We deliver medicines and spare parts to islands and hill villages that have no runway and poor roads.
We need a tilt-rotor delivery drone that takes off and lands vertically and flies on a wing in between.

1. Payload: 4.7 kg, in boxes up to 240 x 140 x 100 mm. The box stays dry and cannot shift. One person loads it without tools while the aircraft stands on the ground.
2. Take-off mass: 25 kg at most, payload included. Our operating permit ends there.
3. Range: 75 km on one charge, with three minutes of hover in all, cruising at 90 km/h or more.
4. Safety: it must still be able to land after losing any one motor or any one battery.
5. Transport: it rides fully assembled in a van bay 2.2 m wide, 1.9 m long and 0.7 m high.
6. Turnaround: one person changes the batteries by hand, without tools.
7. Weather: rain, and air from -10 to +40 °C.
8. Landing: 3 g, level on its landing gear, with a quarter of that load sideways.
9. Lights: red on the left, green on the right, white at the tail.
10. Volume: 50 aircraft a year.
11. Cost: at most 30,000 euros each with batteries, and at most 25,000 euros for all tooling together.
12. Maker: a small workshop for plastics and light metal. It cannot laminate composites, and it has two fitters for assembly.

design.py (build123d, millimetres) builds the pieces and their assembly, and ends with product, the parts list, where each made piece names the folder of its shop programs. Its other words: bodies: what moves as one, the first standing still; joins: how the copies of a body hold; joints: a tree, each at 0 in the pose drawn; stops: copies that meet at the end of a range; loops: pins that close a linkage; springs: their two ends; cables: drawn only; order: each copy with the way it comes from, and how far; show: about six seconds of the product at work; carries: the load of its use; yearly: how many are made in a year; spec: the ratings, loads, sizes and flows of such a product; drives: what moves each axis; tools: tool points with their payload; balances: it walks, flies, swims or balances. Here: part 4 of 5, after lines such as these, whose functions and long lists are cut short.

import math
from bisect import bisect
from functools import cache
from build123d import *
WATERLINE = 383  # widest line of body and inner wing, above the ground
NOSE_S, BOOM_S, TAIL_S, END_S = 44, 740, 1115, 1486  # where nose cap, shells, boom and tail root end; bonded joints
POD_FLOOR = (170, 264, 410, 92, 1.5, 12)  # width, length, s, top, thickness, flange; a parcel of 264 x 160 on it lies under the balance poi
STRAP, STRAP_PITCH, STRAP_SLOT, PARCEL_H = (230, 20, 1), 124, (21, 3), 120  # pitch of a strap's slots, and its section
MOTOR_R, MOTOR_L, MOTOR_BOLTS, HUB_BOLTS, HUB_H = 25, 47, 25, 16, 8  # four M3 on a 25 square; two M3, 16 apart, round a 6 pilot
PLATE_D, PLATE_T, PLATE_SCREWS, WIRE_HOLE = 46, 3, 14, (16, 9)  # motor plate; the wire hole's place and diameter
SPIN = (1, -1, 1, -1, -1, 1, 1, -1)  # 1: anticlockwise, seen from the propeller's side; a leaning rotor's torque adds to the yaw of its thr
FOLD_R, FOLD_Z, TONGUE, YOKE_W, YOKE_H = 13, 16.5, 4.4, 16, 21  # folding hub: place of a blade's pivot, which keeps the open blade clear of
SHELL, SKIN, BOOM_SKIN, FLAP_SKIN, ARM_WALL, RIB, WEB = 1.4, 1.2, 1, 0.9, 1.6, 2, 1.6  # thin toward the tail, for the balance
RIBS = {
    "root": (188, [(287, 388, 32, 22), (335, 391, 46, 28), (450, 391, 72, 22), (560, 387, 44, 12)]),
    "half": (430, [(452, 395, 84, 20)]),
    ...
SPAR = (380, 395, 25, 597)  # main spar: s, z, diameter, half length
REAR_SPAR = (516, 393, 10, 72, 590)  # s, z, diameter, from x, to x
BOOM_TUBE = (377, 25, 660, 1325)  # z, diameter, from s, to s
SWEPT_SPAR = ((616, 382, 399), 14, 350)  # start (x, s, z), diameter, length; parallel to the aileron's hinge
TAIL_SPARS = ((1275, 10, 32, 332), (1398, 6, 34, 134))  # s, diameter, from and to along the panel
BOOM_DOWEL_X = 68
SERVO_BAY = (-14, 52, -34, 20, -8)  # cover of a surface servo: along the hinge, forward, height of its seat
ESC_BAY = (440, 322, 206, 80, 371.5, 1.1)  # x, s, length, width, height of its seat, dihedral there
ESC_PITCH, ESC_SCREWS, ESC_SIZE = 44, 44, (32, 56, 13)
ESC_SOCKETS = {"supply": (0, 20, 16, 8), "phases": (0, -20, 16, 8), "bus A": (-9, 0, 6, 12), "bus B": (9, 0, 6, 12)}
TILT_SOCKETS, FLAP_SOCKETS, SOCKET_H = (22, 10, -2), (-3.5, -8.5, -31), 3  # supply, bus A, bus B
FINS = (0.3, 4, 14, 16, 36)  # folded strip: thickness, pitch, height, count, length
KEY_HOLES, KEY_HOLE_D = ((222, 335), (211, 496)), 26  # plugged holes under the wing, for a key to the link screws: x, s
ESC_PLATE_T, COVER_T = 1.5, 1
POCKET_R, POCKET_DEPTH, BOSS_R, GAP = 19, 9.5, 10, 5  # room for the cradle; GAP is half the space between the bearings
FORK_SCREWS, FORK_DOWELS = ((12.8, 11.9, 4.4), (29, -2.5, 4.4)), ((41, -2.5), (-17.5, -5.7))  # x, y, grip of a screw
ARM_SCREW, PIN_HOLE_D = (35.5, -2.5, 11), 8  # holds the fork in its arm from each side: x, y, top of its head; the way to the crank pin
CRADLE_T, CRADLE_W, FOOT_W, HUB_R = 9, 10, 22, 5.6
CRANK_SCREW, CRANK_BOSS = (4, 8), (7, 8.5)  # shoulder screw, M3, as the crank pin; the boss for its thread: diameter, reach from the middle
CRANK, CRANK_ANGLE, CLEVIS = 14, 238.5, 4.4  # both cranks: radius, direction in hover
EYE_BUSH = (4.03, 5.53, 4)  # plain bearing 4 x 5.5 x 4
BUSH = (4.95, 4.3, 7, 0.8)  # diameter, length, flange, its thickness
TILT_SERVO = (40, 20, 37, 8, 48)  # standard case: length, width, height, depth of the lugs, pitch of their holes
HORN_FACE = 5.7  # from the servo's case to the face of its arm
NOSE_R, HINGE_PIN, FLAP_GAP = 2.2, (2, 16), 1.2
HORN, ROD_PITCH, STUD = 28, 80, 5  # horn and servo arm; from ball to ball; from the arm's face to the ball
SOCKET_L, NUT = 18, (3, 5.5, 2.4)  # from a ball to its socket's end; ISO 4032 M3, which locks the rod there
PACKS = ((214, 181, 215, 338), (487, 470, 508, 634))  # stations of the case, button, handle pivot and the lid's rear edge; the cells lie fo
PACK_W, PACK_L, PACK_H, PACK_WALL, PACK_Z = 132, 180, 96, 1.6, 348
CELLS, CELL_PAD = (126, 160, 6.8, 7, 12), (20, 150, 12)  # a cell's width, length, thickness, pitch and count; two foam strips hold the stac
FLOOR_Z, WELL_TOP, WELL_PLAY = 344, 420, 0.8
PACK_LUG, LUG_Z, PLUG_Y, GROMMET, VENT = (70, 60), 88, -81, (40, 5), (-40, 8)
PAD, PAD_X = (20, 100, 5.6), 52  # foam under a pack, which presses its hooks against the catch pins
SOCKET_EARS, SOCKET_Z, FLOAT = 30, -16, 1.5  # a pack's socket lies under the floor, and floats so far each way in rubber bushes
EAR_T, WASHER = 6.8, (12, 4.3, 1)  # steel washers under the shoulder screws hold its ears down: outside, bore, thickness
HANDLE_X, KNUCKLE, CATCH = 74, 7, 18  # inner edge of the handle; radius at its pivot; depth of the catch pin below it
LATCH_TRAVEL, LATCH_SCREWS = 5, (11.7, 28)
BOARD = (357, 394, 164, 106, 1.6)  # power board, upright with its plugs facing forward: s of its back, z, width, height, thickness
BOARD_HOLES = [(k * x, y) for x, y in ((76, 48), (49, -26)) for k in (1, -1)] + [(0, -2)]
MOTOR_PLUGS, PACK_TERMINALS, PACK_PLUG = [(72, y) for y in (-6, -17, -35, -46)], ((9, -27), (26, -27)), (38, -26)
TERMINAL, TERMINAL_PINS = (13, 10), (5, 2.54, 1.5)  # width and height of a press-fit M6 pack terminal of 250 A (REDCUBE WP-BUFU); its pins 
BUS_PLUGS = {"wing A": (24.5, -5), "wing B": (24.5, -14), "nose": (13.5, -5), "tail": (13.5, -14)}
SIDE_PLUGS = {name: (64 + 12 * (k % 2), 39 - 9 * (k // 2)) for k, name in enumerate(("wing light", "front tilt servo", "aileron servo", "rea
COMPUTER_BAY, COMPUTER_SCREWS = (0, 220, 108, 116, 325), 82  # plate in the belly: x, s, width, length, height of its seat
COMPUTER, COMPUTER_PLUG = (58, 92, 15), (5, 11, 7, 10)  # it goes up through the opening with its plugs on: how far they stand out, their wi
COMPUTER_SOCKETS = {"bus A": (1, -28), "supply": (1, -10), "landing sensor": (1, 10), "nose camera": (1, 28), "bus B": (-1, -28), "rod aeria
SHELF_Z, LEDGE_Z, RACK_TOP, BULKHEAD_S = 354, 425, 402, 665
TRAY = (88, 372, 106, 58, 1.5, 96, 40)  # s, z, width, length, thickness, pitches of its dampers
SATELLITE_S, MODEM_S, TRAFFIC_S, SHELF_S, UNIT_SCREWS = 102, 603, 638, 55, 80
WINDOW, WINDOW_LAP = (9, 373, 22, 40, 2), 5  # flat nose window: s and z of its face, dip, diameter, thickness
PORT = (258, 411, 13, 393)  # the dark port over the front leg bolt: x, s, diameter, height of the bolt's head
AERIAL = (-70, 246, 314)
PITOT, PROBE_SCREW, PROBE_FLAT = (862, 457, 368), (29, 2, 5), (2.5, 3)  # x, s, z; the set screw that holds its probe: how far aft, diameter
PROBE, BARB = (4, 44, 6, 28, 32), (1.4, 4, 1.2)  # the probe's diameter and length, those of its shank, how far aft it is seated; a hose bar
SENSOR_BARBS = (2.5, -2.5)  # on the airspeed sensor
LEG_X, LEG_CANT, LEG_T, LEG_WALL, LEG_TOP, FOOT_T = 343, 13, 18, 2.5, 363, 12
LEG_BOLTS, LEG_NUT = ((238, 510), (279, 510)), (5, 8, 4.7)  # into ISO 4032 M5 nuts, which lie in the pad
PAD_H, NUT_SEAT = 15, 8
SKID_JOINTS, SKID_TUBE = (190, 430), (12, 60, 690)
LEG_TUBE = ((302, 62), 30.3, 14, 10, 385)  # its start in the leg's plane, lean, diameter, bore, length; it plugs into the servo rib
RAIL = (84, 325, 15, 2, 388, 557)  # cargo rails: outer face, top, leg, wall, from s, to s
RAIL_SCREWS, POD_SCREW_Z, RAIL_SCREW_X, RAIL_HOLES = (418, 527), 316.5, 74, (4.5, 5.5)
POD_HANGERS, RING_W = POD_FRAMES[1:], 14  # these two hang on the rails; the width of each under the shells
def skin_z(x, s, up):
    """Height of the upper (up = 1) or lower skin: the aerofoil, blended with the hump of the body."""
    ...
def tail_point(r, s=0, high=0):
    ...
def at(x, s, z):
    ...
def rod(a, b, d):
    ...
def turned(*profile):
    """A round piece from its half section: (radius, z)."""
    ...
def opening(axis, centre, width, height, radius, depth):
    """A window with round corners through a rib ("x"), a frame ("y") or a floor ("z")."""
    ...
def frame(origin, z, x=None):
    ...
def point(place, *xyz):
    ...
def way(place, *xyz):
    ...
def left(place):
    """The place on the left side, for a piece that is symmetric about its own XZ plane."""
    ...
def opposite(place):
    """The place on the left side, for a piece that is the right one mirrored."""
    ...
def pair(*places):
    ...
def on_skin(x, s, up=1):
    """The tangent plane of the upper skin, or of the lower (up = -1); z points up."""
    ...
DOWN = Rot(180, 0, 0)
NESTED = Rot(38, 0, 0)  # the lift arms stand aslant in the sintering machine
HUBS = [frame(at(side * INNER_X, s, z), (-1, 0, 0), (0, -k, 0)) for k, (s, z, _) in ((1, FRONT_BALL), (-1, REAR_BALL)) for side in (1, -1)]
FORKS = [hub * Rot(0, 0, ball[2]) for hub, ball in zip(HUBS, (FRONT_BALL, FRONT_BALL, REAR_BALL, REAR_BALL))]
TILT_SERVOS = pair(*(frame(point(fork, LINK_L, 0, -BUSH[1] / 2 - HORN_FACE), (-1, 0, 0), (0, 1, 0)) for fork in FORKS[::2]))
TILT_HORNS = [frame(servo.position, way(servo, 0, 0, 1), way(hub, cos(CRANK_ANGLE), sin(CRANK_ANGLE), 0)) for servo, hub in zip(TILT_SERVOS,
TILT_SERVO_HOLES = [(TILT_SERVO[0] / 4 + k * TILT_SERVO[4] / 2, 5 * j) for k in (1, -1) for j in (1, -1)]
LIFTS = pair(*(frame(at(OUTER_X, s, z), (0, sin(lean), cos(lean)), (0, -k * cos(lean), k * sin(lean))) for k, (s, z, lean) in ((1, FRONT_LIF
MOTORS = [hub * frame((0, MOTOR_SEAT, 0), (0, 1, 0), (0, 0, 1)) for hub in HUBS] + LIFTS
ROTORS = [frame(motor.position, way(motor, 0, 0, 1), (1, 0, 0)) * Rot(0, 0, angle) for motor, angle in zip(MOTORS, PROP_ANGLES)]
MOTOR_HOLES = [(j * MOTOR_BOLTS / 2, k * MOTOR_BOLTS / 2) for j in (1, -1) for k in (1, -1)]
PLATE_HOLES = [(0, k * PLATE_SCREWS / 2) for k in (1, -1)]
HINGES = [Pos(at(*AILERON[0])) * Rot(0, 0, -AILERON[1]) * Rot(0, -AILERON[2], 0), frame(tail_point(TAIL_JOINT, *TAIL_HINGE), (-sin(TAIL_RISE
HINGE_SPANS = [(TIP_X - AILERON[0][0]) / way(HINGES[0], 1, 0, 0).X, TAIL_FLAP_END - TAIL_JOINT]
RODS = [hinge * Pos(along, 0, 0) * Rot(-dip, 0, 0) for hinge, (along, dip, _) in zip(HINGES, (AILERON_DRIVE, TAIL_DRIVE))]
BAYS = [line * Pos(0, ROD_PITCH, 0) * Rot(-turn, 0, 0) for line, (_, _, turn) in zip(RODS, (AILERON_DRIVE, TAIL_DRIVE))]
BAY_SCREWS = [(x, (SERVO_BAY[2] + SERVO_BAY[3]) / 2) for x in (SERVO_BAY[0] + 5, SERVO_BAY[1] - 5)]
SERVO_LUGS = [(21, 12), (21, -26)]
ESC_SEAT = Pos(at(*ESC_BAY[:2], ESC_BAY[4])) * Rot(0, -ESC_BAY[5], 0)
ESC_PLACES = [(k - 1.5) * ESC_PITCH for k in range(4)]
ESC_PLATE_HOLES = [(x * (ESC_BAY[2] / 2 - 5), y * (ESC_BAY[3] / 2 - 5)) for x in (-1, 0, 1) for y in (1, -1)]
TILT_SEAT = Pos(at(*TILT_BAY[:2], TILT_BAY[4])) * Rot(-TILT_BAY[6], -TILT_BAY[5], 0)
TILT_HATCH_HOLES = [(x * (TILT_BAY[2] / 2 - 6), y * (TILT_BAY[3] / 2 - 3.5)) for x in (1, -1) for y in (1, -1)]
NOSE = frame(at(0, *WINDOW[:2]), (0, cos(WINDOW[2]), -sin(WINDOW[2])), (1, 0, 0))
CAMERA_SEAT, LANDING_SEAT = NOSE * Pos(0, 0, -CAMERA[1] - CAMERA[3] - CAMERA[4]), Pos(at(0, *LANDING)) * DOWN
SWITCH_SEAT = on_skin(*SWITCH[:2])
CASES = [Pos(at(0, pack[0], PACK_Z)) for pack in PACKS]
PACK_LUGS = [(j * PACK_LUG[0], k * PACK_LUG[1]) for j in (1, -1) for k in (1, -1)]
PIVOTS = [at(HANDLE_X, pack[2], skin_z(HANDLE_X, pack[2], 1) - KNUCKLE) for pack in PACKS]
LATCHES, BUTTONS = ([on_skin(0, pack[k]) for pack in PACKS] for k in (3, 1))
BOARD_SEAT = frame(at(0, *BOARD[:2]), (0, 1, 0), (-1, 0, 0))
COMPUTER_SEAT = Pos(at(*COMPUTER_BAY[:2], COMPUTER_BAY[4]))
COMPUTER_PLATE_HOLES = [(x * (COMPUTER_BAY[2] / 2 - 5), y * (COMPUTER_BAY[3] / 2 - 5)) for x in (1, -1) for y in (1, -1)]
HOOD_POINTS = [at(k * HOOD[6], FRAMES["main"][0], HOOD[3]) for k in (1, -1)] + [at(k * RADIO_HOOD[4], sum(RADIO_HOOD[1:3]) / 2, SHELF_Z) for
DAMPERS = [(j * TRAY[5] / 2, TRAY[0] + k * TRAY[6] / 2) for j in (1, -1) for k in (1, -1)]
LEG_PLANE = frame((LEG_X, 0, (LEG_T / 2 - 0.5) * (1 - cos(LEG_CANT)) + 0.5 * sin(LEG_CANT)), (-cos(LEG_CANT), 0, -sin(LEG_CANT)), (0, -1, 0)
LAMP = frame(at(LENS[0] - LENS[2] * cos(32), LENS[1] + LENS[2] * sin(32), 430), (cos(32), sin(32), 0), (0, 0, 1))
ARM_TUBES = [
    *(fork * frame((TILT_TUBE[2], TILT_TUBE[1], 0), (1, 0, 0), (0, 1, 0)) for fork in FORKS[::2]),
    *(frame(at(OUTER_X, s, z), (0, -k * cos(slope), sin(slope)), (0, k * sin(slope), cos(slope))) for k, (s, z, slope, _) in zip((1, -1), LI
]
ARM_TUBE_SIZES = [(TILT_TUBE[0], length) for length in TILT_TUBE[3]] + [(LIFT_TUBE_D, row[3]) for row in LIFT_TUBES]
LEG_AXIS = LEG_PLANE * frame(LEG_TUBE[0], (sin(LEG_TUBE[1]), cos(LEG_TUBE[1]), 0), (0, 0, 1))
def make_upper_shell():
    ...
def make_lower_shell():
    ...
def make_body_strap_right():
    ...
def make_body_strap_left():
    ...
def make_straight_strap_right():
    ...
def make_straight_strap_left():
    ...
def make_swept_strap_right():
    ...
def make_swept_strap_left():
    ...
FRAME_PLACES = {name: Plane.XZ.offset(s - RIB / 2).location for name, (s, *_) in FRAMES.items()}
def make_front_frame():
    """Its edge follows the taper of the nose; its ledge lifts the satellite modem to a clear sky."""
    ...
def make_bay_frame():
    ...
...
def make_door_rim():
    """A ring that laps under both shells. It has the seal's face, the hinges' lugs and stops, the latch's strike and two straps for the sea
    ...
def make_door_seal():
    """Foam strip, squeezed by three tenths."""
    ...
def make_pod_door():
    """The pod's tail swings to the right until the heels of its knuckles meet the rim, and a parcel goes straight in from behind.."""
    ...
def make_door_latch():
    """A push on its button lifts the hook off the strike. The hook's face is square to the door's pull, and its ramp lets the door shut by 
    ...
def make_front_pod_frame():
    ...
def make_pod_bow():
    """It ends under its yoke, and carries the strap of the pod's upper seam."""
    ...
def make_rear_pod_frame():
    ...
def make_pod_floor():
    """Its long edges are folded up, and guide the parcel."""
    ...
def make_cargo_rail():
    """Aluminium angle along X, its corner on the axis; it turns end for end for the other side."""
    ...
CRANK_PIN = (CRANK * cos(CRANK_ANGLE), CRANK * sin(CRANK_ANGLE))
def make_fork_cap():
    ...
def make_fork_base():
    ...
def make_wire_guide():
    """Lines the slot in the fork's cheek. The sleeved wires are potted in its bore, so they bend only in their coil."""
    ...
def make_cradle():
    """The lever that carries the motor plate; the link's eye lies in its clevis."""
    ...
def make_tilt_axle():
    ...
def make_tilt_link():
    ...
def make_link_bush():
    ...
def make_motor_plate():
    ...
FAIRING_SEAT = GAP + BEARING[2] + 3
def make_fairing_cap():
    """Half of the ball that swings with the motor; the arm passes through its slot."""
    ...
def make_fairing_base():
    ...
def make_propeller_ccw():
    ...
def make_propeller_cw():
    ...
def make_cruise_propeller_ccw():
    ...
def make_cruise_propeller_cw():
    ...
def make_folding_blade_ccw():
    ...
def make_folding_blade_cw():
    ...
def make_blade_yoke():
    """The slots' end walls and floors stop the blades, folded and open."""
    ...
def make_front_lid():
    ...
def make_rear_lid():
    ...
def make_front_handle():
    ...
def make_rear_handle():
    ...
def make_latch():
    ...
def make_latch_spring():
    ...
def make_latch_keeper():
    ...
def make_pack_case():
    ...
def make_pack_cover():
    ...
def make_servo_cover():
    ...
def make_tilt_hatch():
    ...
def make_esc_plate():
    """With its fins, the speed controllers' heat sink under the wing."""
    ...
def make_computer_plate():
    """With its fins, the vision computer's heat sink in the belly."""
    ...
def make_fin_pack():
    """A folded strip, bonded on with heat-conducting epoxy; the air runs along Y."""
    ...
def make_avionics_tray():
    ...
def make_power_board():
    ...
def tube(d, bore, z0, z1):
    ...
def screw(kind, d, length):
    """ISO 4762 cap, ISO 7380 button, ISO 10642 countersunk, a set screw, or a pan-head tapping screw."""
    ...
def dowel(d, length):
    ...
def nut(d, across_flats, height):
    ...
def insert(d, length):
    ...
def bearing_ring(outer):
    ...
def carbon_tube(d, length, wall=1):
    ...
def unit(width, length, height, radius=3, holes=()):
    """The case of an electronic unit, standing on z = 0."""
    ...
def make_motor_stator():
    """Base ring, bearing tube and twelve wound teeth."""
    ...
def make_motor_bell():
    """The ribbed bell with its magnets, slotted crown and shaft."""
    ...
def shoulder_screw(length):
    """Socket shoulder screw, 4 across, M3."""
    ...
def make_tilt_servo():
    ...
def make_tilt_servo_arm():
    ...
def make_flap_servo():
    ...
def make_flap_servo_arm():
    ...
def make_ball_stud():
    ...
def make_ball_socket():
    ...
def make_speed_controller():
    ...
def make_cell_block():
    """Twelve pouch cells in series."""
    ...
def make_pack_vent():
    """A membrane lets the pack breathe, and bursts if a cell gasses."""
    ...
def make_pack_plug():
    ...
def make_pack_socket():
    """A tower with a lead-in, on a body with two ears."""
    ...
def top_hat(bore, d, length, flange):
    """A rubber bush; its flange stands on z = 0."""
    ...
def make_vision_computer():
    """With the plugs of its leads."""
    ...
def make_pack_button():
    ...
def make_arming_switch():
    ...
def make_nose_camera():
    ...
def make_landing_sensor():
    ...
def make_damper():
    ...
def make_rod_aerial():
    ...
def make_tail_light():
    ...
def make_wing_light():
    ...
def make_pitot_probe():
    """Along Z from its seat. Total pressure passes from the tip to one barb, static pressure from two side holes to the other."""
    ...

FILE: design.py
def make_airspeed_sensor():
    with BuildPart() as sensor:
        add([unit(16, 26, 10), *(rod((7, y, 6), (8 + BARB[1], y, 6), BARB[0]) for y in SENSOR_BARBS)])
        add([rod((8, y, 6), (8 + BARB[1], y, 6), 0.8) for y in SENSOR_BARBS], mode=Mode.SUBTRACT)
    return sensor.part


def make_port_plug():
    return turned((PORT[2] / 2 - 1.5, -7), (PORT[2] / 2 + 0.1, -7), (PORT[2] / 2 + 0.1, 0.4), (0, 0.8), (0, -1.5), (PORT[2] / 2 - 1.5, -1.5))


def make_cargo_strap():
    (pitch, wide, thick), floor = STRAP, POD_FLOOR[4]
    inside = pitch - STRAP_SLOT[1] + 0.1
    buckle = Vector(inside / 2 - 25, 0, floor + thick / 2 + 3)
    with BuildPart() as strap:
        add(opening("z", buckle, 30, wide + 4, 3, 6))
        add(opening("z", buckle, 24, wide, 1, 6), mode=Mode.SUBTRACT)
        add(rod(buckle + (0, -wide / 2, 1), buckle + (0, wide / 2, 1), 4))
        with BuildSketch(Plane.XZ):
            with Locations((0, floor / 2)):
                RectangleRounded(inside + 2 * thick, floor + 0.1 + 2 * thick, thick)
                Rectangle(inside, floor + 0.1, mode=Mode.SUBTRACT)
        extrude(amount=wide / 2, both=True)
    return strap.part


def make_blanking_plug():
    r = KEY_HOLE_D / 2
    return turned((0, -1.2), (r + 1, -1.2), (r + 2, -0.3), (r + 0.1, -0.3), (r + 0.1, 2.2), (r + 0.5, 2.4), (r - 0.6, 4.5), (r - 1.6, 4.5), (r - 1.6, 0), (0, 0))


# ================================================================ places of the copies; right before left, front before rear
HERE = Location()
SKIDS = pair(LEG_PLANE * Rot(-90, 0, 0))
LEG_TUBES = pair(LEG_AXIS)
FIN_CORNER = DOWN * Pos(-(FINS[3] - 1) * FINS[1] / 2, -FINS[4] / 2, ESC_PLATE_T)
FIN_PLACES = [seat * Pos(k * FINS[3] * FINS[1], 0, 0) * FIN_CORNER for seat in pair(ESC_SEAT) for k in (-1, 0, 1)] + [COMPUTER_SEAT * Pos(0, k * (FINS[4] + 1) / 2, 0) * FIN_CORNER for k in (1, -1)]
SOCKETS = [case * Pos(0, PLUG_Y, SOCKET_Z) for case in CASES]
SOCKET_POINTS = [socket * Pos(k * SOCKET_EARS, 0, 0) for socket in SOCKETS for k in (1, -1)]
TILT_HATCHES = pair(TILT_SEAT * Pos(0, 0, -COVER_T))
RECEIVERS, AIR_SENSORS = (pair(TILT_SEAT * Pos(x, y, 0)) for x, y in ((-4, 8), (28, 8)))
TAIL_TUBES = [pair(frame(tail_point(first, s), way(HINGES[1], 1, 0, 0), (0, 1, 0))) for s, _, first, _ in TAIL_SPARS]
SWEPT_TUBES = pair(frame(at(*SWEPT_SPAR[0]), way(HINGES[0], 1, 0, 0), way(HINGES[0], 0, 1, 0)))
BEARINGS = [hub * turn * Pos(0, 0, GAP) for hub in HUBS for turn in (HERE, DOWN)]
LINKS = [frame(point(hub, *CRANK_PIN, 0), way(hub, 0, 0, 1), way(fork, 1, 0, 0)) for hub, fork in zip(HUBS, FORKS)]
BUSHES = [horn * Pos(CRANK, 0, HORN_FACE) for horn in TILT_HORNS]
PROPS = [rotor * Pos(0, 0, MOTOR_L) for rotor in ROTORS]
FOLDS = [prop * Rot(0, 0, turn) * Pos(FOLD_R, 0, FOLD_Z) for prop in PROPS[2:4] for turn in (0, 180)]
BLADES = [fold * Rot(0, -90, 0) * DOWN for fold in FOLDS]  # hanging folded, and turned over, because they push
FIXED_PROPS = {hand: [k for k in range(4, 8) if SPIN[k] == hand] for hand in (1, -1)}
FLAP_SERVOS = pair(*(bay * frame((4, 0, 0), (-1, 0, 0), (0, -1, 0)) for bay in BAYS))
FLAP_ARMS = pair(*(line * frame((4, ROD_PITCH, 0), (-1, 0, 0), (0, 0, -1)) for line in RODS))
STUDS = [pair(*(line * frame((0, y, -HORN), (-1, 0, 0), (0, k, 0)) for line in RODS)) for y, k in ((0, 1), (ROD_PITCH, -1))]
BAY_COVERS = pair(*(bay * Pos(0, BAY_SCREWS[0][1], SERVO_BAY[4] - COVER_T) for bay in BAYS))
HINGE_AXES = pair(*(hinge * Rot(0, 90, 0) for hinge in HINGES))
RAILS = [frame(at(k * RAIL[0], sum(RAIL[4:]) / 2, RAIL[1]), (0, 0, -1), (0, -k, 0)) for k in (1, -1)]
RAIL_POINTS = [Pos(at(k * RAIL_SCREW_X, s, RAIL[1])) * DOWN for s in RAIL_SCREWS for k in (1, -1)]
POD_POINTS = [frame(at(k * RAIL[0], s, POD_SCREW_Z), (k, 0, 0)) for s in POD_HANGERS for k in (1, -1)]
LEG_POINTS = [Pos(at(k * x, s, LEG_TOP)) * DOWN for k in (1, -1) for x, s in LEG_BOLTS]
PORTS = [Pos(at(k * PORT[0], PORT[1], 0)) for k in (1, -1)]
BOARD_POINTS = [BOARD_SEAT * Pos(x, y, 0) for x, y in BOARD_HOLES]
DAMPER_POINTS = [Pos(at(x, s, TRAY[1] - 8)) for x, s in DAMPERS]
RIB_PLACES = {name: [Plane.YZ.offset(k * x - RIB / 2).location for k in (1, -1)] for name, (x, _) in RIBS.items()}
POD_FLOOR_SEAT = Pos(at(0, POD_FLOOR[2], POD_FLOOR[3] - POD_FLOOR[4]))
PROBES = pair(frame(hose_way()[0], (0, 1, 0), (1, 0, 0)))
STACKS = [case * Pos(0, 8, 2) for case in CASES]
KEEPERS = [latch * Pos(0, 0, -17 - COVER_T) for latch in (*LATCHES, DOOR_LATCH)]


def handed(places):
    """Places on one right-hand unit, then their twins on the left."""
    return [*places, *(left(place) for place in places)]

if __name__ == "__main__":
    skid_nose, skid_tail, cargo_rail, servo_cover, esc_plate = make_skid_nose(), make_skid_tail(), make_cargo_rail(), make_servo_cover(), make_esc_plate()
    root_rib, half_rib, panel_rib, swept_rib, tip_rib = make_root_rib(), make_half_rib(), make_panel_rib(), make_swept_rib(), make_tip_rib()
    fork_cap, fork_base, cradle, tilt_axle, tilt_link, link_bush = make_fork_cap(), make_fork_base(), make_cradle(), make_tilt_axle(), make_tilt_link(), make_link_bush()
    motor_plate, fairing_cap, fairing_base, blade_yoke = make_motor_plate(), make_fairing_cap(), make_fairing_base(), make_blade_yoke()
    stator, bell, propeller_ccw, propeller_cw, blade_ccw, blade_cw = make_motor_stator(), make_motor_bell(), make_propeller_ccw(), make_propeller_cw(), make_folding_blade_ccw(), make_folding_blade_cw()
    tilt_servo, tilt_servo_arm, flap_servo, flap_servo_arm = make_tilt_servo(), make_tilt_servo_arm(), make_flap_servo(), make_flap_servo_arm()
    ball_stud, ball_socket, speed_controller, blade_screw, damper = make_ball_stud(), make_ball_socket(), make_speed_controller(), shoulder_screw(12), make_damper()
    pack_case, pack_cover, pack_latch, latch_spring, latch_keeper = make_pack_case(), make_pack_cover(), make_latch(), make_latch_spring(), make_latch_keeper()
    cell_block, pack_plug, pack_socket, pack_button, wing_light, pitot_probe, port_plug = make_cell_block(), make_pack_plug(), make_pack_socket(), make_pack_button(), make_wing_light(), make_pitot_probe(), make_port_plug()
    small_tapping, long_tapping, lid_tapping = screw("tapping", 2.2, 6.5), screw("tapping", 2.9, 9.5), screw("tapping", 2.9, 13)
    button_m3x6, button_m3x10, button_m4x10, button_m5x10, sunk_m3x8 = screw("button", 3, 6), screw("button", 3, 10), screw("button", 4, 10), screw("button", 5, 10), screw("sunk", 3, 8)
    cap_m25x10, cap_m3x8, cap_m3x14, cap_m5x25, cap_m5x40 = screw("cap", 2.5, 10), screw("cap", 3, 8), screw("cap", 3, 14), screw("cap", 5, 25), screw("cap", 5, 40)
    fin_pack, blanking_plug, short_shoulder, sunk_m3x10 = make_fin_pack(), make_blanking_plug(), shoulder_screw(CRANK_SCREW[1]), screw("sunk", 3, 10)
    wire_guide, pack_vent, airspeed_sensor, light_heat_sink = make_wire_guide(), make_pack_vent(), make_airspeed_sensor(), make_light_heat_sink()

    assembly = Compound(children=[
        Location() * make_lower_shell(),  # Lower shell-1
        Location() * make_upper_shell(),  # Upper shell-1
        Location() * make_nose_cap(),  # Nose cap-1
        Location() * make_boom(),  # Boom-1
        Location() * make_tail_root(),  # Tail root-1
        Location() * make_hatch_gasket(),  # Hatch gasket-1
        NOSE * rod((0, 0, -WINDOW[4]), (0, 0, 0), WINDOW[3]),  # Nose window-1
        Location() * make_body_strap_right(),  # Right body strap-1
        Location() * make_body_strap_left(),  # Left body strap-1
        Location() * make_straight_strap_right(),  # Right straight strap-1
        Location() * make_straight_strap_left(),  # Left straight strap-1
        Location() * make_swept_strap_right(),  # Right swept strap-1
        Location() * make_swept_strap_left(),  # Left swept strap-1
        FRAME_PLACES["front"] * make_front_frame(),  # Front frame-1
        FRAME_PLACES["bay"] * make_bay_frame(),  # Bay frame-1
        FRAME_PLACES["main"] * make_main_frame(),  # Main frame-1
        FRAME_PLACES["rear"] * make_rear_frame(),  # Rear frame-1
        FRAME_PLACES["boom"] * make_boom_frame(),  # Boom frame-1
        Location() * make_front_well(),  # Front well-1
        Location() * make_rear_well(),  # Rear well-1
        Location() * make_nose_shelf(),  # Nose shelf-1
        Location() * make_radio_rack(),  # Radio rack-1
        Location() * make_front_hatch_rim(),  # Front hatch rim-1
        Location() * make_rear_hatch_rim(),  # Rear hatch rim-1
        COMPUTER_SEAT * make_computer_rim(),  # Computer rim-1
        *[place * root_rib for place in RIB_PLACES["root"]],  # Root rib
        *[place * half_rib for place in RIB_PLACES["half"]],  # Half rib
        *[place * panel_rib for place in RIB_PLACES["panel"]],  # Panel rib
        *[place * swept_rib for place in RIB_PLACES["swept"]],  # Swept rib
        *[place * tip_rib for place in RIB_PLACES["tip"]],  # Tip rib
        Location() * make_servo_rib_right(),  # Right servo rib-1
        Location() * make_servo_rib_left(),  # Left servo rib-1
        Location() * make_lift_rib_right(),  # Right lift rib-1
        Location() * make_lift_rib_left(),  # Left lift rib-1
        TILT_SEAT * make_tilt_rim_right(),  # Right tilt rim-1
        opposite(TILT_SEAT) * make_tilt_rim_left(),  # Left tilt rim-1
        ESC_SEAT * make_controller_rim_right(),  # Right controller rim-1
        opposite(ESC_SEAT) * make_controller_rim_left(),  # Left controller rim-1
        HINGES[0] * make_aileron_spar_right(),  # Right aileron spar-1
        opposite(HINGES[0]) * make_aileron_spar_left(),  # Left aileron spar-1
        Location() * make_wing_tip_right(),  # Right wing tip-1
        Location() * make_wing_tip_left(),  # Left wing tip-1
        Location() * make_green_lens(),  # Green lens-1
        Location() * make_red_lens(),  # Red lens-1
        HINGES[0] * make_aileron_right(),  # Right aileron-1
        opposite(HINGES[0]) * make_aileron_left(),  # Left aileron-1
        Location() * make_pitot_mast_right(),  # Right pitot mast-1
        Location() * make_pitot_mast_left(),  # Left pitot mast-1
        Location() * make_front_tilt_arm_right(),  # Right front tilt arm-1
        Location() * make_front_tilt_arm_left(),  # Left front tilt arm-1
        Location() * make_rear_tilt_arm_right(),  # Right rear tilt arm-1
        Location() * make_rear_tilt_arm_left(),  # Left rear tilt arm-1
        NESTED * make_front_lift_arm_right(),  # Right front lift arm-1
        NESTED * make_front_lift_arm_left(),  # Left front lift arm-1
        NESTED * make_rear_lift_arm_right(),  # Right rear lift arm-1
        NESTED * make_rear_lift_arm_left(),  # Left rear lift arm-1
        Location() * make_arm_cover_right(),  # Right arm cover-1
        Location() * make_arm_cover_left(),  # Left arm cover-1
        HINGES[1] * make_tail_panel_right(),  # Right tail panel-1
        opposite(HINGES[1]) * make_tail_panel_left(),  # Left tail panel-1
        HINGES[1] * make_tail_flap_right(),  # Right tail flap-1
        opposite(HINGES[1]) * make_tail_flap_left(),  # Left tail flap-1
        LEG_PLANE * make_leg_right(),  # Right leg-1
        opposite(LEG_PLANE) * make_leg_left(),  # Left leg-1
        Location() * make_pod_shell_right(),  # Right pod shell-1
        Location() * make_pod_shell_left(),  # Left pod shell-1
        Location() * make_pod_nose_strap(),  # Pod nose strap-1
        Location() * make_pod_keel_strap(),  # Pod keel strap-1
        Location() * make_pod_door(),  # Pod door-1
        Location() * make_door_rim(),  # Door rim-1
        Location() * make_door_seal(),  # Door seal-1
        DOOR_LATCH * make_door_latch(),  # Door latch-1
        *[place * Pos(0, 0, -13) * dowel(3, 26) for place in KNUCKLES],  # Door pin
        Location() * make_front_pod_frame(),  # Front pod frame-1
        Location() * make_pod_bow(),  # Pod bow-1
        Location() * make_rear_pod_frame(),  # Rear pod frame-1
        POD_FLOOR_SEAT * make_pod_floor(),  # Pod floor-1
        *[POD_FLOOR_SEAT * Pos(k * STRAP_PITCH / 2, 0, 0) * Rot(0, 0, -90) * make_cargo_strap() for k in (1, -1)],  # Cargo strap
        *[place * skid_nose for place in SKIDS],  # Skid nose
        *[place * skid_tail for place in SKIDS],  # Skid tail
        *[place * cargo_rail for place in RAILS],  # Cargo rail
        frame(at(-SPAR[3], *SPAR[:2]), (1, 0, 0)) * carbon_tube(SPAR[2], 2 * SPAR[3]),  # Main spar-1
        frame(at(0, BOOM_TUBE[2], BOOM_TUBE[0]), (0, -1, 0)) * carbon_tube(BOOM_TUBE[1], BOOM_TUBE[3] - BOOM_TUBE[2]),  # Boom tube-1
        *[frame(at(k * REAR_SPAR[3], *REAR_SPAR[:2]), (k, 0, 0)) * carbon_tube(REAR_SPAR[2], REAR_SPAR[4] - REAR_SPAR[3]) for k in (1, -1)],  # Rear spar
        *[place * carbon_tube(*SWEPT_SPAR[1:]) for place in SWEPT_TUBES],  # Swept spar
        *[place * carbon_tube(TAIL_SPARS[0][1], TAIL_SPARS[0][3] - TAIL_SPARS[0][2]) for place in TAIL_TUBES[0]],  # Tail spar
        *[place * carbon_tube(TAIL_SPARS[1][1], TAIL_SPARS[1][3] - TAIL_SPARS[1][2]) for place in TAIL_TUBES[1]],  # Tail joiner
        *[place * carbon_tube(SKID_TUBE[0], SKID_TUBE[2] - SKID_TUBE[1]) for place in pair(LEG_PLANE * frame((SKID_TUBE[1], SKID_TUBE[0], 0), (1, 0, 0), (0, 0, 1)))],  # Skid tube
        *[place * carbon_tube(LEG_TUBE[2], LEG_TUBE[4], (LEG_TUBE[2] - LEG_TUBE[3]) / 2) for place in LEG_TUBES],  # Leg tube
        *[place * carbon_tube(*ARM_TUBE_SIZES[0]) for place in pair(ARM_TUBES[0])],  # Front tilt tube
        *[place * carbon_tube(*ARM_TUBE_SIZES[1]) for place in pair(ARM_TUBES[1])],  # Rear tilt tube
        *[place * carbon_tube(*ARM_TUBE_SIZES[2]) for place in pair(ARM_TUBES[2])],  # Front lift tube
        *[place * carbon_tube(*ARM_TUBE_SIZES[3]) for place in pair(ARM_TUBES[3])],  # Rear lift tube
        *[frame(at(k * BOOM_DOWEL_X, BOOM_S - RIB, WATERLINE), (0, -1, 0)) * dowel(4, 10) for k in (1, -1)],  # Boom dowel
        *[place * fork_cap for place in FORKS],  # Fork cap
        *[place * fork_base for place in FORKS],  # Fork base
        *[place * wire_guide for place in FORKS],  # Wire guide
        *[place * Pos(x, y, grip) * cap_m25x10 for place in FORKS for x, y, grip in FORK_SCREWS],  # Fork screw
        *[place * Pos(x, y, -5) * dowel(2, 10) for place in FORKS for x, y in FORK_DOWELS],  # Fork dowel
        *[place * bearing_ring(True) for place in BEARINGS],  # Bearing outer ring
        *[place * bearing_ring(False) for place in BEARINGS],  # Bearing inner ring
        *[place * cradle for place in HUBS],  # Cradle
        *[place * tilt_axle for place in HUBS],  # Tilt axle
        *[place * Pos(*CRANK_PIN, CRADLE_T / 2 + 0.1) * short_shoulder for place in HUBS],  # Crank pin
        *[place * turn * Pos(ARM_SCREW[0], k * ARM_SCREW[1], ARM_SCREW[2]) * sunk_m3x10 for place in FORKS for turn, k in ((HERE, 1), (DOWN, -1))],  # Arm screw
        *[place * tilt_link for place in LINKS],  # Tilt link
        *[place * tube(EYE_BUSH[1], EYE_BUSH[0], -EYE_BUSH[2] / 2, EYE_BUSH[2] / 2) for place in LINKS],  # Eye bush
        *[place * link_bush for place in BUSHES],  # Link bush
        *[place * Pos(0, 0, BUSH[1] + BUSH[3]) * button_m3x10 for place in BUSHES],  # Link screw
        *[place * tilt_servo for place in TILT_SERVOS],  # Tilt servo
        *[place * tilt_servo_arm for place in TILT_HORNS],  # Tilt servo arm
        *[place * Pos(x, y, -TILT_SERVO[3] - 2.5) * DOWN * long_tapping for place in TILT_SERVOS for x, y in TILT_SERVO_HOLES],  # Tilt servo screw
        *[place * make_tilt_hatch() for place in TILT_HATCHES],  # Tilt hatch
        *[place * Pos(x, y, -COVER_T) * DOWN * small_tapping for place in pair(TILT_SEAT) for x, y in TILT_HATCH_HOLES],  # Tilt hatch screw
        *[place * fairing_cap for place in HUBS],  # Fairing cap
        *[place * fairing_base for place in HUBS],  # Fairing base
        *[place * turn * Pos(0, 0, FAIRING_SEAT) * button_m3x10 for place in HUBS for turn in (HERE, DOWN)],  # Fairing screw
        *[place * motor_plate for place in MOTORS],  # Motor plate
        *[place * Pos(WIRE_HOLE[0], 0, 0) * tube(WIRE_HOLE[1] + 0.1, WIRE_HOLE[1] - 1, -PLATE_T, 0) for place in MOTORS],  # Lead bush
        *[place * Pos(x, y, 0) * sunk_m3x8 for place in MOTORS for x, y in PLATE_HOLES],  # Plate screw
        *[place * Pos(x, y, -PLATE_T) * insert(3, 6) for place in LIFTS for x, y in PLATE_HOLES],  # Plate insert
        *[place * stator for place in MOTORS],  # Motor stator
        *[place * bell for place in ROTORS],  # Motor bell
        *[place * Pos(x, y, -PLATE_T) * DOWN * cap_m3x8 for place in MOTORS for x, y in MOTOR_HOLES],  # Motor screw
        *[PROPS[k] * propeller_ccw for k in FIXED_PROPS[1]],  # Anticlockwise propeller
        *[PROPS[k] * propeller_cw for k in FIXED_PROPS[-1]],  # Clockwise propeller
        PROPS[0] * make_cruise_propeller_ccw(),  # Right cruise propeller-1
        PROPS[1] * make_cruise_propeller_cw(),  # Left cruise propeller-1
        *[place * Pos(0, k * HUB_BOLTS / 2, HUB_H) * cap_m3x14 for place in PROPS for k in (1, -1)],  # Hub screw
        *[place * blade_yoke for place in PROPS[2:4]],  # Blade yoke
        *[place * blade_cw for place in BLADES[:2]],  # Right folding blade
        *[place * blade_ccw for place in BLADES[2:]],  # Left folding blade
        *[place * frame((0, YOKE_W / 2, 0), (0, 1, 0)) * blade_screw for place in FOLDS],  # Blade screw
        *[place * Pos(0, 0, end - HINGE_PIN[1] / 2) * dowel(*HINGE_PIN) for k, place in enumerate(HINGE_AXES) for end in (0, HINGE_SPANS[k // 2])],  # Hinge pin
        *[place * flap_servo for place in FLAP_SERVOS],  # Flap servo
        *[place * flap_servo_arm for place in FLAP_ARMS],  # Flap servo arm
        *[place * small_tapping for bay in BAYS for place in handed([bay * Pos(x, y, -1) * DOWN for x, y in SERVO_LUGS])],  # Flap servo screw
        *[place * servo_cover for place in BAY_COVERS],  # Servo cover
        *[place * Pos(x, 0, 0) * DOWN * small_tapping for place in BAY_COVERS for x, _ in BAY_SCREWS],  # Servo cover screw
        *[place * insert(3, 4) for place in STUDS[0]],  # Horn insert
        *[place * ball_stud for place in STUDS[0] + STUDS[1]],  # Ball stud
        *[place * Pos(0, 0, STUD) * ball_socket for place in STUDS[0] + STUDS[1]],  # Ball socket
        *[place * frame((10, 0, STUD), (-1, 0, 0)) * turned((0, 0), (1.5, 0), (1.5, 20 - ROD_PITCH), (0, 20 - ROD_PITCH)) for place in STUDS[0]],  # Push rod
        *[place * frame((x, 0, STUD), (1, 0, 0)) * nut(*NUT) for place in STUDS[0] for x in (SOCKET_L, ROD_PITCH - SOCKET_L - NUT[2])],  # Rod nut
        *[place * Pos(0, 0, -ESC_PLATE_T) * esc_plate for place in pair(ESC_SEAT)],  # Cooling plate
        *[place * fin_pack for place in FIN_PLACES],  # Fin pack
        *[place * Pos(x, 0, 0) * speed_controller for place in pair(ESC_SEAT) for x in ESC_PLACES],  # Speed controller
        *[place * Pos(x, k * ESC_SCREWS / 2, -ESC_PLATE_T) * DOWN * button_m3x6 for place in pair(ESC_SEAT) for x in ESC_PLACES for k in (1, -1)],  # Controller screw
        *[place * Pos(x, y, -ESC_PLATE_T) * DOWN * long_tapping for place in pair(ESC_SEAT) for x, y in ESC_PLATE_HOLES],  # Cooling plate screw
        *[place * small_tapping for place in pair(ARM_COVER_SCREW)],  # Arm cover screw
        *[place * Pos(0, 0, LEG_TOP) * insert(5, 10) for place in PORTS],  # Foot insert
        *[place * Pos(0, 0, PORT[3]) * cap_m5x40 for place in PORTS],  # Front leg bolt
        *[place * Pos(0, 0, skin_z(*PORT[:2], 1)) * port_plug for place in PORTS],  # Port plug
        *[place * Pos(0, 0, -NUT_SEAT) * DOWN * Rot(0, 0, 90) * nut(*LEG_NUT) for place in LEG_POINTS],  # Leg nut
        *[place * blanking_plug for place in pair(*(on_skin(*p, -1) for p in KEY_HOLES))],  # Blanking plug
        *[place * Pos(0, 0, FOOT_T) * cap_m5x25 for place in LEG_POINTS],  # Rear leg bolt
        *[place * insert(4, 8) for place in RAIL_POINTS],  # Rail insert
        *[place * Pos(0, 0, RAIL[3]) * button_m4x10 for place in RAIL_POINTS],  # Rail screw
        *[place * Pos(0, 0, -RAIL[3] - 0.05) * insert(5, 10) for place in POD_POINTS],  # Pod insert
        *[place * button_m5x10 for place in POD_POINTS],  # Pod screw
        BOARD_SEAT * make_power_board(),  # Power board-1
        *[place * pack_socket for place in SOCKETS],  # Pack socket
        *[place * insert(3, 4) for place in SOCKET_POINTS],  # Socket insert
        *[place * tube(CRANK_SCREW[0] + 2 * FLOAT, CRANK_SCREW[0], 0, CRANK_SCREW[1] - WASHER[2]) for place in SOCKET_POINTS],  # Socket bush
        *[place * Pos(0, 0, CRANK_SCREW[1]) * tube(*WASHER[:2], -WASHER[2], 0) for place in SOCKET_POINTS],  # Socket washer
        *[place * Pos(0, 0, CRANK_SCREW[1]) * short_shoulder for place in SOCKET_POINTS],  # Socket screw
        *[Pos(at(k * PAD_X, pack[0], FLOOR_Z)) * unit(*PAD, 2) for pack in PACKS for k in (1, -1)],  # Pack pad
        *[place * insert(3, 6) for place in BOARD_POINTS],  # Board insert
        *[place * Pos(0, 0, BOARD[4]) * button_m3x6 for place in BOARD_POINTS],  # Board screw
        Location() * make_board_hood(),  # Board hood-1
        Location() * make_radio_hood(),  # Radio hood-1
        *[Pos(p) * Pos(0, 0, 2) * long_tapping for p in HOOD_POINTS],  # Hood screw
        COMPUTER_SEAT * Pos(0, 0, -ESC_PLATE_T) * make_computer_plate(),  # Computer plate-1
        COMPUTER_SEAT * make_vision_computer(),  # Vision computer-1
        *[COMPUTER_SEAT * Pos(0, k * COMPUTER_SCREWS / 2, -ESC_PLATE_T) * DOWN * button_m3x6 for k in (1, -1)],  # Computer screw
        *[COMPUTER_SEAT * Pos(x, y, -ESC_PLATE_T) * DOWN * long_tapping for x, y in COMPUTER_PLATE_HOLES],  # Computer plate screw
        Pos(at(0, MODEM_S, SHELF_Z)) * unit(66, 36, 18, holes=UNIT_SCREWS),  # Cellular modem-1
        *[Pos(at(k * UNIT_SCREWS / 2, MODEM_S, SHELF_Z + 2)) * long_tapping for k in (1, -1)],  # Modem screw
        *[place * insert(3, 6) for place in DAMPER_POINTS],  # Damper insert
        *[place * damper for place in DAMPER_POINTS],  # Damper

        Pos(at(0, *TRAY[:2])) * make_avionics_tray(),  # Avionics tray-1
        *[place * Pos(0, 0, 8 + TRAY[4]) * button_m3x6 for place in DAMPER_POINTS],  # Tray screw
        *[Pos(at(k * 21, TRAY[0], TRAY[1] + TRAY[4])) * unit(38, 54, 20) for k in (1, -1)],  # Flight controller
        *[place * unit(36, 36, 12, 6) for place in RECEIVERS],  # Navigation receiver
        *[place * airspeed_sensor for place in AIR_SENSORS],  # Airspeed sensor
        Pos(at(0, SATELLITE_S, LEDGE_Z)) * unit(50, 30, 13),  # Satellite modem-1
        Pos(at(0, TRAFFIC_S, SHELF_Z)) * unit(44, 26, 10),  # Traffic receiver-1
        CAMERA_SEAT * make_nose_camera(),  # Nose camera-1
        LANDING_SEAT * make_landing_sensor(),  # Landing sensor-1
        Pos(at(*AERIAL)) * make_rod_aerial(),  # Rod aerial-1
        SWITCH_SEAT * make_arming_switch(),  # Arming switch-1
        frame(at(0, END_S, 387), (0, -1, 0), (1, 0, 0)) * make_tail_light(),  # Tail light-1
        *[place * light_heat_sink for place in pair(LAMP)],  # Light heat sink
        *[place * wing_light for place in pair(LAMP)],  # Wing light
        *[place * pitot_probe for place in PROBES],  # Pitot probe
        *[frame(at(k * (PITOT[0] + PROBE_FLAT[0] + PROBE_SCREW[2]), PITOT[1] + PROBE_SCREW[0], PITOT[2]), (k, 0, 0)) * screw("set", *PROBE_SCREW[1:]) for k in (1, -1)],  # Probe screw
        Location() * make_front_lid(),  # Front lid-1
        Location() * make_rear_lid(),  # Rear lid-1
        Location() * make_front_handle(),  # Front handle-1
        Location() * make_rear_handle(),  # Rear handle-1
        *[frame((k * (HANDLE_X - 7), p.Y, p.Z), (k, 0, 0)) * dowel(3, 12) for p in PIVOTS for k in (1, -1)],  # Handle pin
        *[frame((k * HANDLE_X, p.Y, p.Z - CATCH), (k, 0, 0)) * dowel(4, 16) for p in PIVOTS for k in (1, -1)],  # Catch pin
        *[place * pack_latch for place in LATCHES],  # Latch
        *[place * frame((0, 30, -14.05), (0, 1, 0)) * latch_spring for place in (*LATCHES, DOOR_LATCH)],  # Latch spring
        *[place * latch_keeper for place in KEEPERS],  # Latch keeper
        *[place * Pos(k * LATCH_SCREWS[0], LATCH_SCREWS[1], 0) * DOWN * small_tapping for place in KEEPERS for k in (1, -1)],  # Keeper screw
        *[place * pack_button for place in BUTTONS],  # Pack button
        *[place * pack_case for place in CASES],  # Pack case
        *[place * cell_block for place in STACKS],  # Cell block
        *[place * Pos(k * PAD_X, 0, PACK_H - 2) * DOWN * unit(*CELL_PAD, 2) for place in STACKS for k in (1, -1)],  # Cell pad
        *[place * Pos(0, PLUG_Y, 0) * pack_plug for place in CASES],  # Pack plug
        *[place * frame((0, PACK_WALL - PACK_L / 2, 54), (0, 1, 0), (1, 0, 0)) * unit(90, 44, 7) for place in CASES],  # Battery manager
        *[place * Pos(0, 0, PACK_H) * pack_cover for place in CASES],  # Pack cover
        *[place * Pos(GROMMET[0], PLUG_Y, PACK_H + COVER_T) * top_hat(2.4, GROMMET[1], 3, 8) for place in CASES],  # Pack grommet
        *[place * Pos(VENT[0], PLUG_Y, PACK_H + COVER_T) * pack_vent for place in CASES],  # Pack vent
        *[place * Pos(x, y, LUG_Z - 4) * DOWN * lid_tapping for place in CASES for x, y in PACK_LUGS],  # Lid screw
    ])


# ================================================================ harness
# the diameter of a lead's wires, and their colours
LEADS = {
    "plus": (5.5, "red"), "minus": (5.5, "black"),  # 10 mm2
    "supply": (2.4, "red", "black"),  # 14 AWG, PTFE
    "phases": (2, "black", "black", "black"),  # 14 AWG, 2 mm2, in thin tape-wrapped PTFE for 200 C (M22759/91)
    "power": (1.2, "red", "black"),  # 22 AWG, PTFE
    "feed": (1.9, "red"), "signals": (1.2, "yellow", "white", "blue"),  # a pack's avionics output in 16 AWG; its arming line and bus in 22 AWG
    "bus": (1.8, "blue"),  # a twisted pair; each bus has its own
    "hose": (2, "white"),  # silicone, 1 mm bore
    "data": (3, "grey"), "thin": (2, "black"),  # screened cores with their supply; coaxial or four fine cores
    "taps": (5, "white"),  # thirteen cell taps and two thermistors
}


def plug(u, v, height=10, side=1):
    """Where a lead leaves the power board, and the top of its plug."""
    return [point(BOARD_SEAT, -side * u, v, BOARD[4] + high) for high in (0, height)]


def socket(place, xyz, out, length=2):
    """Where a lead leaves a unit, and the end of its plug."""
    return [point(place, *xyz), point(place, *xyz) + way(place, *out) * length]


def bus_plug(name, end=0, side=1):
    u, v = BUS_PLUGS[name]
    return plug(u + 1.2 * end, v, 7, side)


def controller(k, name, end=0):
    x, y, *_ = ESC_SOCKETS[name]
    return socket(ESC_SEAT * Pos(ESC_PLACES[k], 0, 0), (x + end, y - end * end * x / 3, ESC_SIZE[2] + SOCKET_H), (0, 0, 1))


def tilt_servo_socket(k, n, end=0):
    return socket(TILT_SERVOS[2 * k], (TILT_SOCKETS[n] - end, -3, -TILT_SERVO[2] - SOCKET_H), (0, 0, -1))


def flap_servo_socket(k, n, end=0):
    return socket(FLAP_SERVOS[k], (-8 - SOCKET_H, 0, FLAP_SOCKETS[n] - end), (-1, 0, 0))


def flight_controller(side, bus, end):
    return face(21 * side + (8 - end) * (1 if bus == BUS_A else -1), 100 if bus == BUS_A else 84, TRAY[1] + TRAY[4] + 20, 0, 0, 1)


def computer(name, end=0):
    side, y = COMPUTER_SOCKETS[name]
    return socket(COMPUTER_SEAT, (side * (COMPUTER[0] / 2 + COMPUTER_PLUG[0]), y + end, COMPUTER_PLUG[3]), (side, 0, 0))


def modem(side, aft):
    return face(33 * side, MODEM_S + aft, SHELF_Z + 11, side, 0, 0)


def barb(k):
    """A hose's way down the mast, seen from the probe."""
    *bend, last, top = hose_way()
    return [p + Vector(k * BARB[2], 0, 0) for p in (*bend, *(last + (top - last) * share for share in (0, 0.1, 0.4, 0.9, 1)))]


def face(x, s, z, *out):
    return socket(Pos(at(x, s, z)), (0, 0, 0), out)


def in_arm(index):
    """Along an arm's tube toward the motor."""
    return [point(ARM_TUBES[index], 0, 0, ARM_TUBE_SIZES[index][1] - along) for along in (0, 20, 80, 170, ARM_TUBE_SIZES[index][1] - 22)]


def lift_motor(k):
    return (in_arm(2 + k) + [point(LIFTS[2 * k], *p) for p in LIFT_END])[::-1]


def pack_contact(k, n):
    return socket(SOCKETS[k], (PACK_CONTACTS[n], 14 * k - 7, 5), (0, 2 * k - 1, 0))


def terminal(k, n):
    """A ring lug lies on it, and points down."""
    u, v = PACK_TERMINALS[n]
    return [plug(u, v - down, TERMINAL[1] + 2.8, 1 - 2 * k)[1] for down in (0, 6)]


def sensor(place, x, y):
    return socket(place[0], (x, y, 6), (0, 1, 0))


PACK_CONTACTS = (-12, 3, 11, 17)  # plus, minus, the avionics output, and the three signal contacts
IN, OUT = -1, 1  # a bus comes and goes by one plug, and its two pairs are crimped in the same contacts: a pulled plug leaves the line whole
BUS_A, BUS_B = 1, 2
LIFT_END = [(26.4, 0, -7.6), (24.6, 0, -7.6), (18.2, 0, -5.6), (14.2, 0, 1.2), (13.8, 0, 4)]  # in the motor's frame
# Each lead: its kind, where it starts, its way as points (x, s, z), and where it ends. These lie on the right, and mirrored on the left.
SIDE_WAYS = [
    ("supply", plug(*MOTOR_PLUGS[0], 22), [(87, 319, 389), (131, 318, 394), (187, 318, 396.5), (235, 289, 394), (259, 277, 392), (292, 276, 393), (338, 291, 400.5), (363, 299, 401)], controller(0, "supply")),
    ("supply", plug(*MOTOR_PLUGS[1], 22), [(87, 318, 378), (131, 318, 385), (187.5, 319, 391.5), (235.5, 292, 389), (258, 284, 387.5), (275.5, 281.5, 388), (300, 279, 388), (379, 283, 395), (404, 294.5, 401.5)], controller(1, "supply")),
    ("supply", plug(*MOTOR_PLUGS[2], 22), [(87, 318, 361), (132, 320, 375), (187, 324, 388), (235.5, 298.5, 393), (258.5, 288, 393.5), (292, 285, 394), (340, 283.5, 388), (417, 286, 394.5), (451, 299, 402)], controller(2, "supply")),
    ("supply", plug(*MOTOR_PLUGS[3], 22), [(87, 320, 350), (131, 323, 369), (188, 327, 382), (236, 302, 387), (258.5, 291, 389), (276, 287.5, 389), (304.5, 284, 387), (350, 279, 383), (455.5, 281, 389), (497.5, 301.5, 402)], controller(3, "supply")),
    ("phases", controller(2, "phases"), [(460, 343, 396), (472, 362, 411), (481, 381, 411), (520, 413, 406), (564, 437, 397), (618, 437, 396), (628, 438, 402)], lift_motor(1)),
    ("phases", controller(3, "phases"), [(513, 341, 402), (563, 340, 399), (618, 335, 408), (632, 340, 406), (638, 355, 410), (638, 371, 406), (638, 373, 397), (639, 366, 390)], lift_motor(0)),
    ("power", plug(*SIDE_PLUGS["wing light"]), [(72, 333, 431), (110, 326, 418.5), (151.5, 328, 404), (186, 316, 400), (236.5, 295.5, 399), (257.5, 292.5, 396), (292, 290.5, 395.5), (349.5, 305.5, 402), (460, 312, 406), (564, 322, 404), (639, 330, 406), (700, 362, 410), (846, 466, 424.5), (900.5, 508, 428.5)], [point(LAMP, 0, 0, -6), at(903, 516, 428)]),
    ("power", plug(*SIDE_PLUGS["front tilt servo"]), [(84, 337, 430), (115, 332, 414), (150, 330, 402), (188, 333, 398), (240, 305, 395), (258, 294, 392), (292, 294, 392), (322, 298, 390), (334, 309, 390)], tilt_servo_socket(0, 0)),
    ("power", plug(*SIDE_PLUGS["rear tilt servo"]), [(84, 338, 420), (104, 344, 398), (118, 363, 377), (130, 385, 376), (188, 438, 394), (258, 442, 397), (292, 443, 397), (322, 450, 395), (334, 462, 393)], tilt_servo_socket(1, 0)),
    ("power", plug(*SIDE_PLUGS["aileron servo"]), [(78, 332, 421), (106, 338, 401), (121, 364, 378), (134, 386, 379), (187, 428, 398), (260, 426, 398), (290, 425, 401), (419, 431, 398), (564, 431, 404), (639, 434, 404), (700, 458, 412), (778, 486, 409), (786, 485.5, 411)], flap_servo_socket(0, 0)),
    ("power", plug(*SIDE_PLUGS["sensors"]), [(83, 336, 402), (104, 347, 383), (115, 363, 375), (127, 385, 373), (188, 432, 386), (258, 432, 387), (292, 431, 387), (326, 436, 384)], sensor(RECEIVERS, -13, 18)),
    ("power", sensor(RECEIVERS, 13, 18), [(370, 445, 383)], sensor(AIR_SENSORS, -5, 13)),
    ("power", plug(*SIDE_PLUGS["tail servo"]), [(84, 339, 411), (96, 346, 392), (99, 363, 376), (99, 385, 373), (94, 500, 374), (90, 590, 382), (54, 666, 386), (36, 740, 386), (22, 900, 385), (20, 940, 385), (19.5, 1114, 383), (24, 1175, 390), (58, 1215, 408), (83.5, 1251.5, 434.5), (98.5, 1277.5, 447.5), (101, 1312, 440)], flap_servo_socket(2, 0)),
    ("power", plug(*SIDE_PLUGS["flight controller"]), [(70, 336, 405), (84, 326, 401), (92, 307, 398), (88, 240, 390), (83, 160, 390), (80, 121, 390), (66, 105, 387)], face(40, 104, 384, 1, 0, 0)),
    # bus A enters the wing ahead of the spar, and reaches the front tilt servo first
    ("bus", bus_plug("wing A"), [(32, 334, 392), (60, 323, 401), (100, 322, 402), (150, 326, 399), (188, 338, 393), (235.5, 292, 397), (259, 283.5, 394.5), (292.5, 279, 395), (327, 296.5, 397.5), (341.5, 314, 391.5)], tilt_servo_socket(0, BUS_A, IN)),
    ("bus", tilt_servo_socket(0, BUS_A, OUT), [(341, 325, 395), (355, 320, 399)], controller(0, "bus A", IN)),
    *(("bus", controller(k, bus, OUT), [(ESC_BAY[0] + (k - 1) * ESC_PITCH + ESC_SOCKETS[bus][0], ESC_BAY[1] + ESC_SOCKETS[bus][0] / 3, 400 + k)], controller(k + 1, bus, IN)) for k in range(3) for bus in ("bus A", "bus B")),
    ("bus", controller(3, "bus A", OUT), [(497, 321, 402), (493, 333, 408.5), (477.5, 350.5, 413), (463, 377.5, 413.5), (448, 410.5, 401.5), (430, 428, 392), (399.5, 438, 386), (384.5, 449.5, 385)], sensor(AIR_SENSORS, 1, 13)),
    ("bus", sensor(AIR_SENSORS, -1, 13), [(375, 445, 389), (352, 440, 389)], sensor(RECEIVERS, -4, 18)),
    ("bus", sensor(RECEIVERS, -6, 18), [(339, 440, 389), (338, 452, 401), (341, 474, 398)], tilt_servo_socket(1, BUS_A, IN)),
    ("bus", tilt_servo_socket(1, BUS_A, OUT), [(349.5, 478, 395.5), (430.5, 450.5, 397.5), (568.5, 432.5, 406.5), (635.5, 430, 405), (701, 455.5, 412.5), (772, 475.5, 405.5)], flap_servo_socket(0, BUS_A)),
    # bus B enters behind the spar, and takes the units the other way round
    ("bus", bus_plug("wing B"), [(32, 334.5, 378.5), (53, 333, 368), (87, 344, 372), (103, 358, 365), (123, 387, 370), (190, 446, 390), (249, 430.5, 390), (308, 437.5, 394), (326.5, 439, 404.5), (346.5, 468, 393), (340, 490, 393)], tilt_servo_socket(1, BUS_B, OUT)),
    ("bus", tilt_servo_socket(1, BUS_B, IN), [(340, 484, 395), (345, 455, 399), (349, 438, 391)], sensor(RECEIVERS, 4, 18)),
    ("bus", sensor(RECEIVERS, 6, 18), [(362, 440, 384), (380, 442, 384)], sensor(AIR_SENSORS, 4, 13)),
    ("bus", sensor(AIR_SENSORS, 6, 13), [(384, 430, 383), (352, 400, 379), (343, 380, 378), (339, 354, 384)], tilt_servo_socket(0, BUS_B, OUT)),
    ("bus", tilt_servo_socket(0, BUS_B, IN), [(342, 334, 393), (358, 328, 400), (374, 326, 400)], controller(0, "bus B", IN)),
    ("bus", controller(3, "bus B", OUT), [(520, 328, 401), (540, 351, 413), (545, 380, 414), (550, 413.5, 411.5), (562, 420, 397.5), (636, 428, 402), (699, 450, 415.5), (760, 474, 407), (791.5, 489, 407), (812, 497.5, 409.5)], flap_servo_socket(0, BUS_B)),
    # the loops to the nose begin at the computer: bus A on the right, bus B on the left
    ("bus", bus_plug("nose", OUT), [(22, 332, 386), (54, 314, 384), (80, 313, 384), (88, 297.5, 373), (83, 268, 348.5), (60.5, 253.5, 338)], computer("bus A", IN)),
    ("hose", socket(AIR_SENSORS[0], (8, SENSOR_BARBS[0], 6), (1, 0, 0), 6), [(430, 463, 390), (564, 444, 402), (620, 428, 408), (649, 425, 409), (699, 423, 420), (780, 443, 421), (846, 470, 425), (866, 490, 430), (867, 502.5, 424)], barb(1)),
    ("hose", socket(AIR_SENSORS[0], (8, SENSOR_BARBS[1], 6), (1, 0, 0), 6), [(430, 468, 389), (564, 447, 400), (620, 431, 407), (649, 428, 408), (699, 426, 419), (780, 446, 420), (846, 476, 425), (859.5, 492, 430), (858, 502.5, 424.5)], barb(-1)),
]
TILT_WAYS = [
    (controller(0, "phases"), [(370, 341, 397), (355, 338, 402), (320.5, 335, 403.5), (290, 333, 402.5), (279, 331, 401), (275.5, 320.5, 387)], in_arm(0)[::-1]),
    (controller(1, "phases"), [(416, 346, 398), (408, 362, 408), (396, 380, 411), (360, 412, 402), (292, 433, 394), (276, 444, 389), (274, 480, 384), (275, 516, 384)], in_arm(1)[::-1]),
]
SINGLE_WAYS = [
    ("plus", pack_contact(0, 0), [(-5, 326, 336)], terminal(0, 0)),
    ("minus", pack_contact(0, 1), [(13, 331, 337)], terminal(0, 1)),
    ("feed", pack_contact(0, 2), [(20, 320, 342), (33, 326, 360), (38, 333, 373)], plug(PACK_PLUG[0], PACK_PLUG[1] + 6, 14)),
    ("signals", pack_contact(0, 3), [(24, 319, 341), (35, 328, 353), (38, 334, 364)], plug(PACK_PLUG[0], PACK_PLUG[1] - 2, 14)),
    ("plus", pack_contact(1, 0), [(-11, 500, 335), (-9, 402, 326), (-9, 363, 329), (-9, 351, 341)], terminal(1, 0)),
    ("minus", pack_contact(1, 1), [(1, 520, 332), (-12, 460, 325), (-24, 401, 323), (-26, 363, 330), (-26, 350, 342)], terminal(1, 1)),
    ("feed", pack_contact(1, 2), [(10, 502, 336), (-11, 443, 338), (-30, 386, 337), (-32, 364, 334), (-37, 335, 336), (-39, 326, 358), (-38, 332, 373)], plug(PACK_PLUG[0], PACK_PLUG[1] + 6, 14, -1)),
    ("signals", pack_contact(1, 3), [(15, 502, 336), (-7, 443, 338), (-27, 386, 338), (-31, 364, 338), (-35, 340, 338), (-38, 331, 353), (-38, 335, 364)], plug(PACK_PLUG[0], PACK_PLUG[1] - 2, 14, -1)),
    # the loops to the nose go on to both flight controllers, and back
    ("bus", computer("bus A", OUT), [(58, 244, 335.5), (76, 228, 339), (81, 200, 355), (81, 160, 372), (79.5, 120.5, 378.5), (65.5, 101, 392), (42, 100.5, 404.5)], flight_controller(1, BUS_A, IN)),
    ("bus", flight_controller(1, BUS_A, OUT), [(8, 100, 405)], flight_controller(-1, BUS_A, IN)),
    ("bus", flight_controller(-1, BUS_A, OUT), [(1.5, 98.5, 410.5), (42, 95.5, 405), (73.5, 105.5, 389.5), (77.5, 121, 383), (82, 160, 384), (84, 240, 383), (87, 298, 388), (80, 313, 394), (56, 318, 393), (20, 332, 391)], bus_plug("nose", IN)),
    ("bus", computer("bus B", OUT), [(-58, 243, 336), (-73, 232, 336), (-86, 205, 350), (-81, 160, 372), (-79, 121, 379), (-62, 94, 392), (-42, 85, 404)], flight_controller(-1, BUS_B, IN)),
    ("bus", flight_controller(-1, BUS_B, OUT), [(-8, 84, 405)], flight_controller(1, BUS_B, IN)),
    ("bus", flight_controller(1, BUS_B, OUT), [(-0.5, 82.5, 412), (-46, 89.5, 408.5), (-70.5, 104, 392.5), (-81.5, 119.5, 384), (-82, 160, 384), (-84, 240, 383), (-87, 298, 388), (-80, 313, 394), (-56, 318, 393), (-20, 332, 391)], bus_plug("nose", IN, -1)),
    ("power", plug(*SIDE_PLUGS["computer"]), [(70, 336, 397), (86, 328, 395.5), (95, 306.5, 390.5), (93.5, 280, 365.5), (81, 246.5, 344), (62, 231.5, 337.5)], computer("supply")),
    ("data", socket(CAMERA_SEAT, (0, 0, 0), (0, 0, -1)), [(5, 50, 389), (24, 55, 386), (52, 66, 378), (72, 102, 373), (78, 121, 373), (78, 155, 358), (68, 182, 339), (52, 191, 335)], computer("nose camera")),
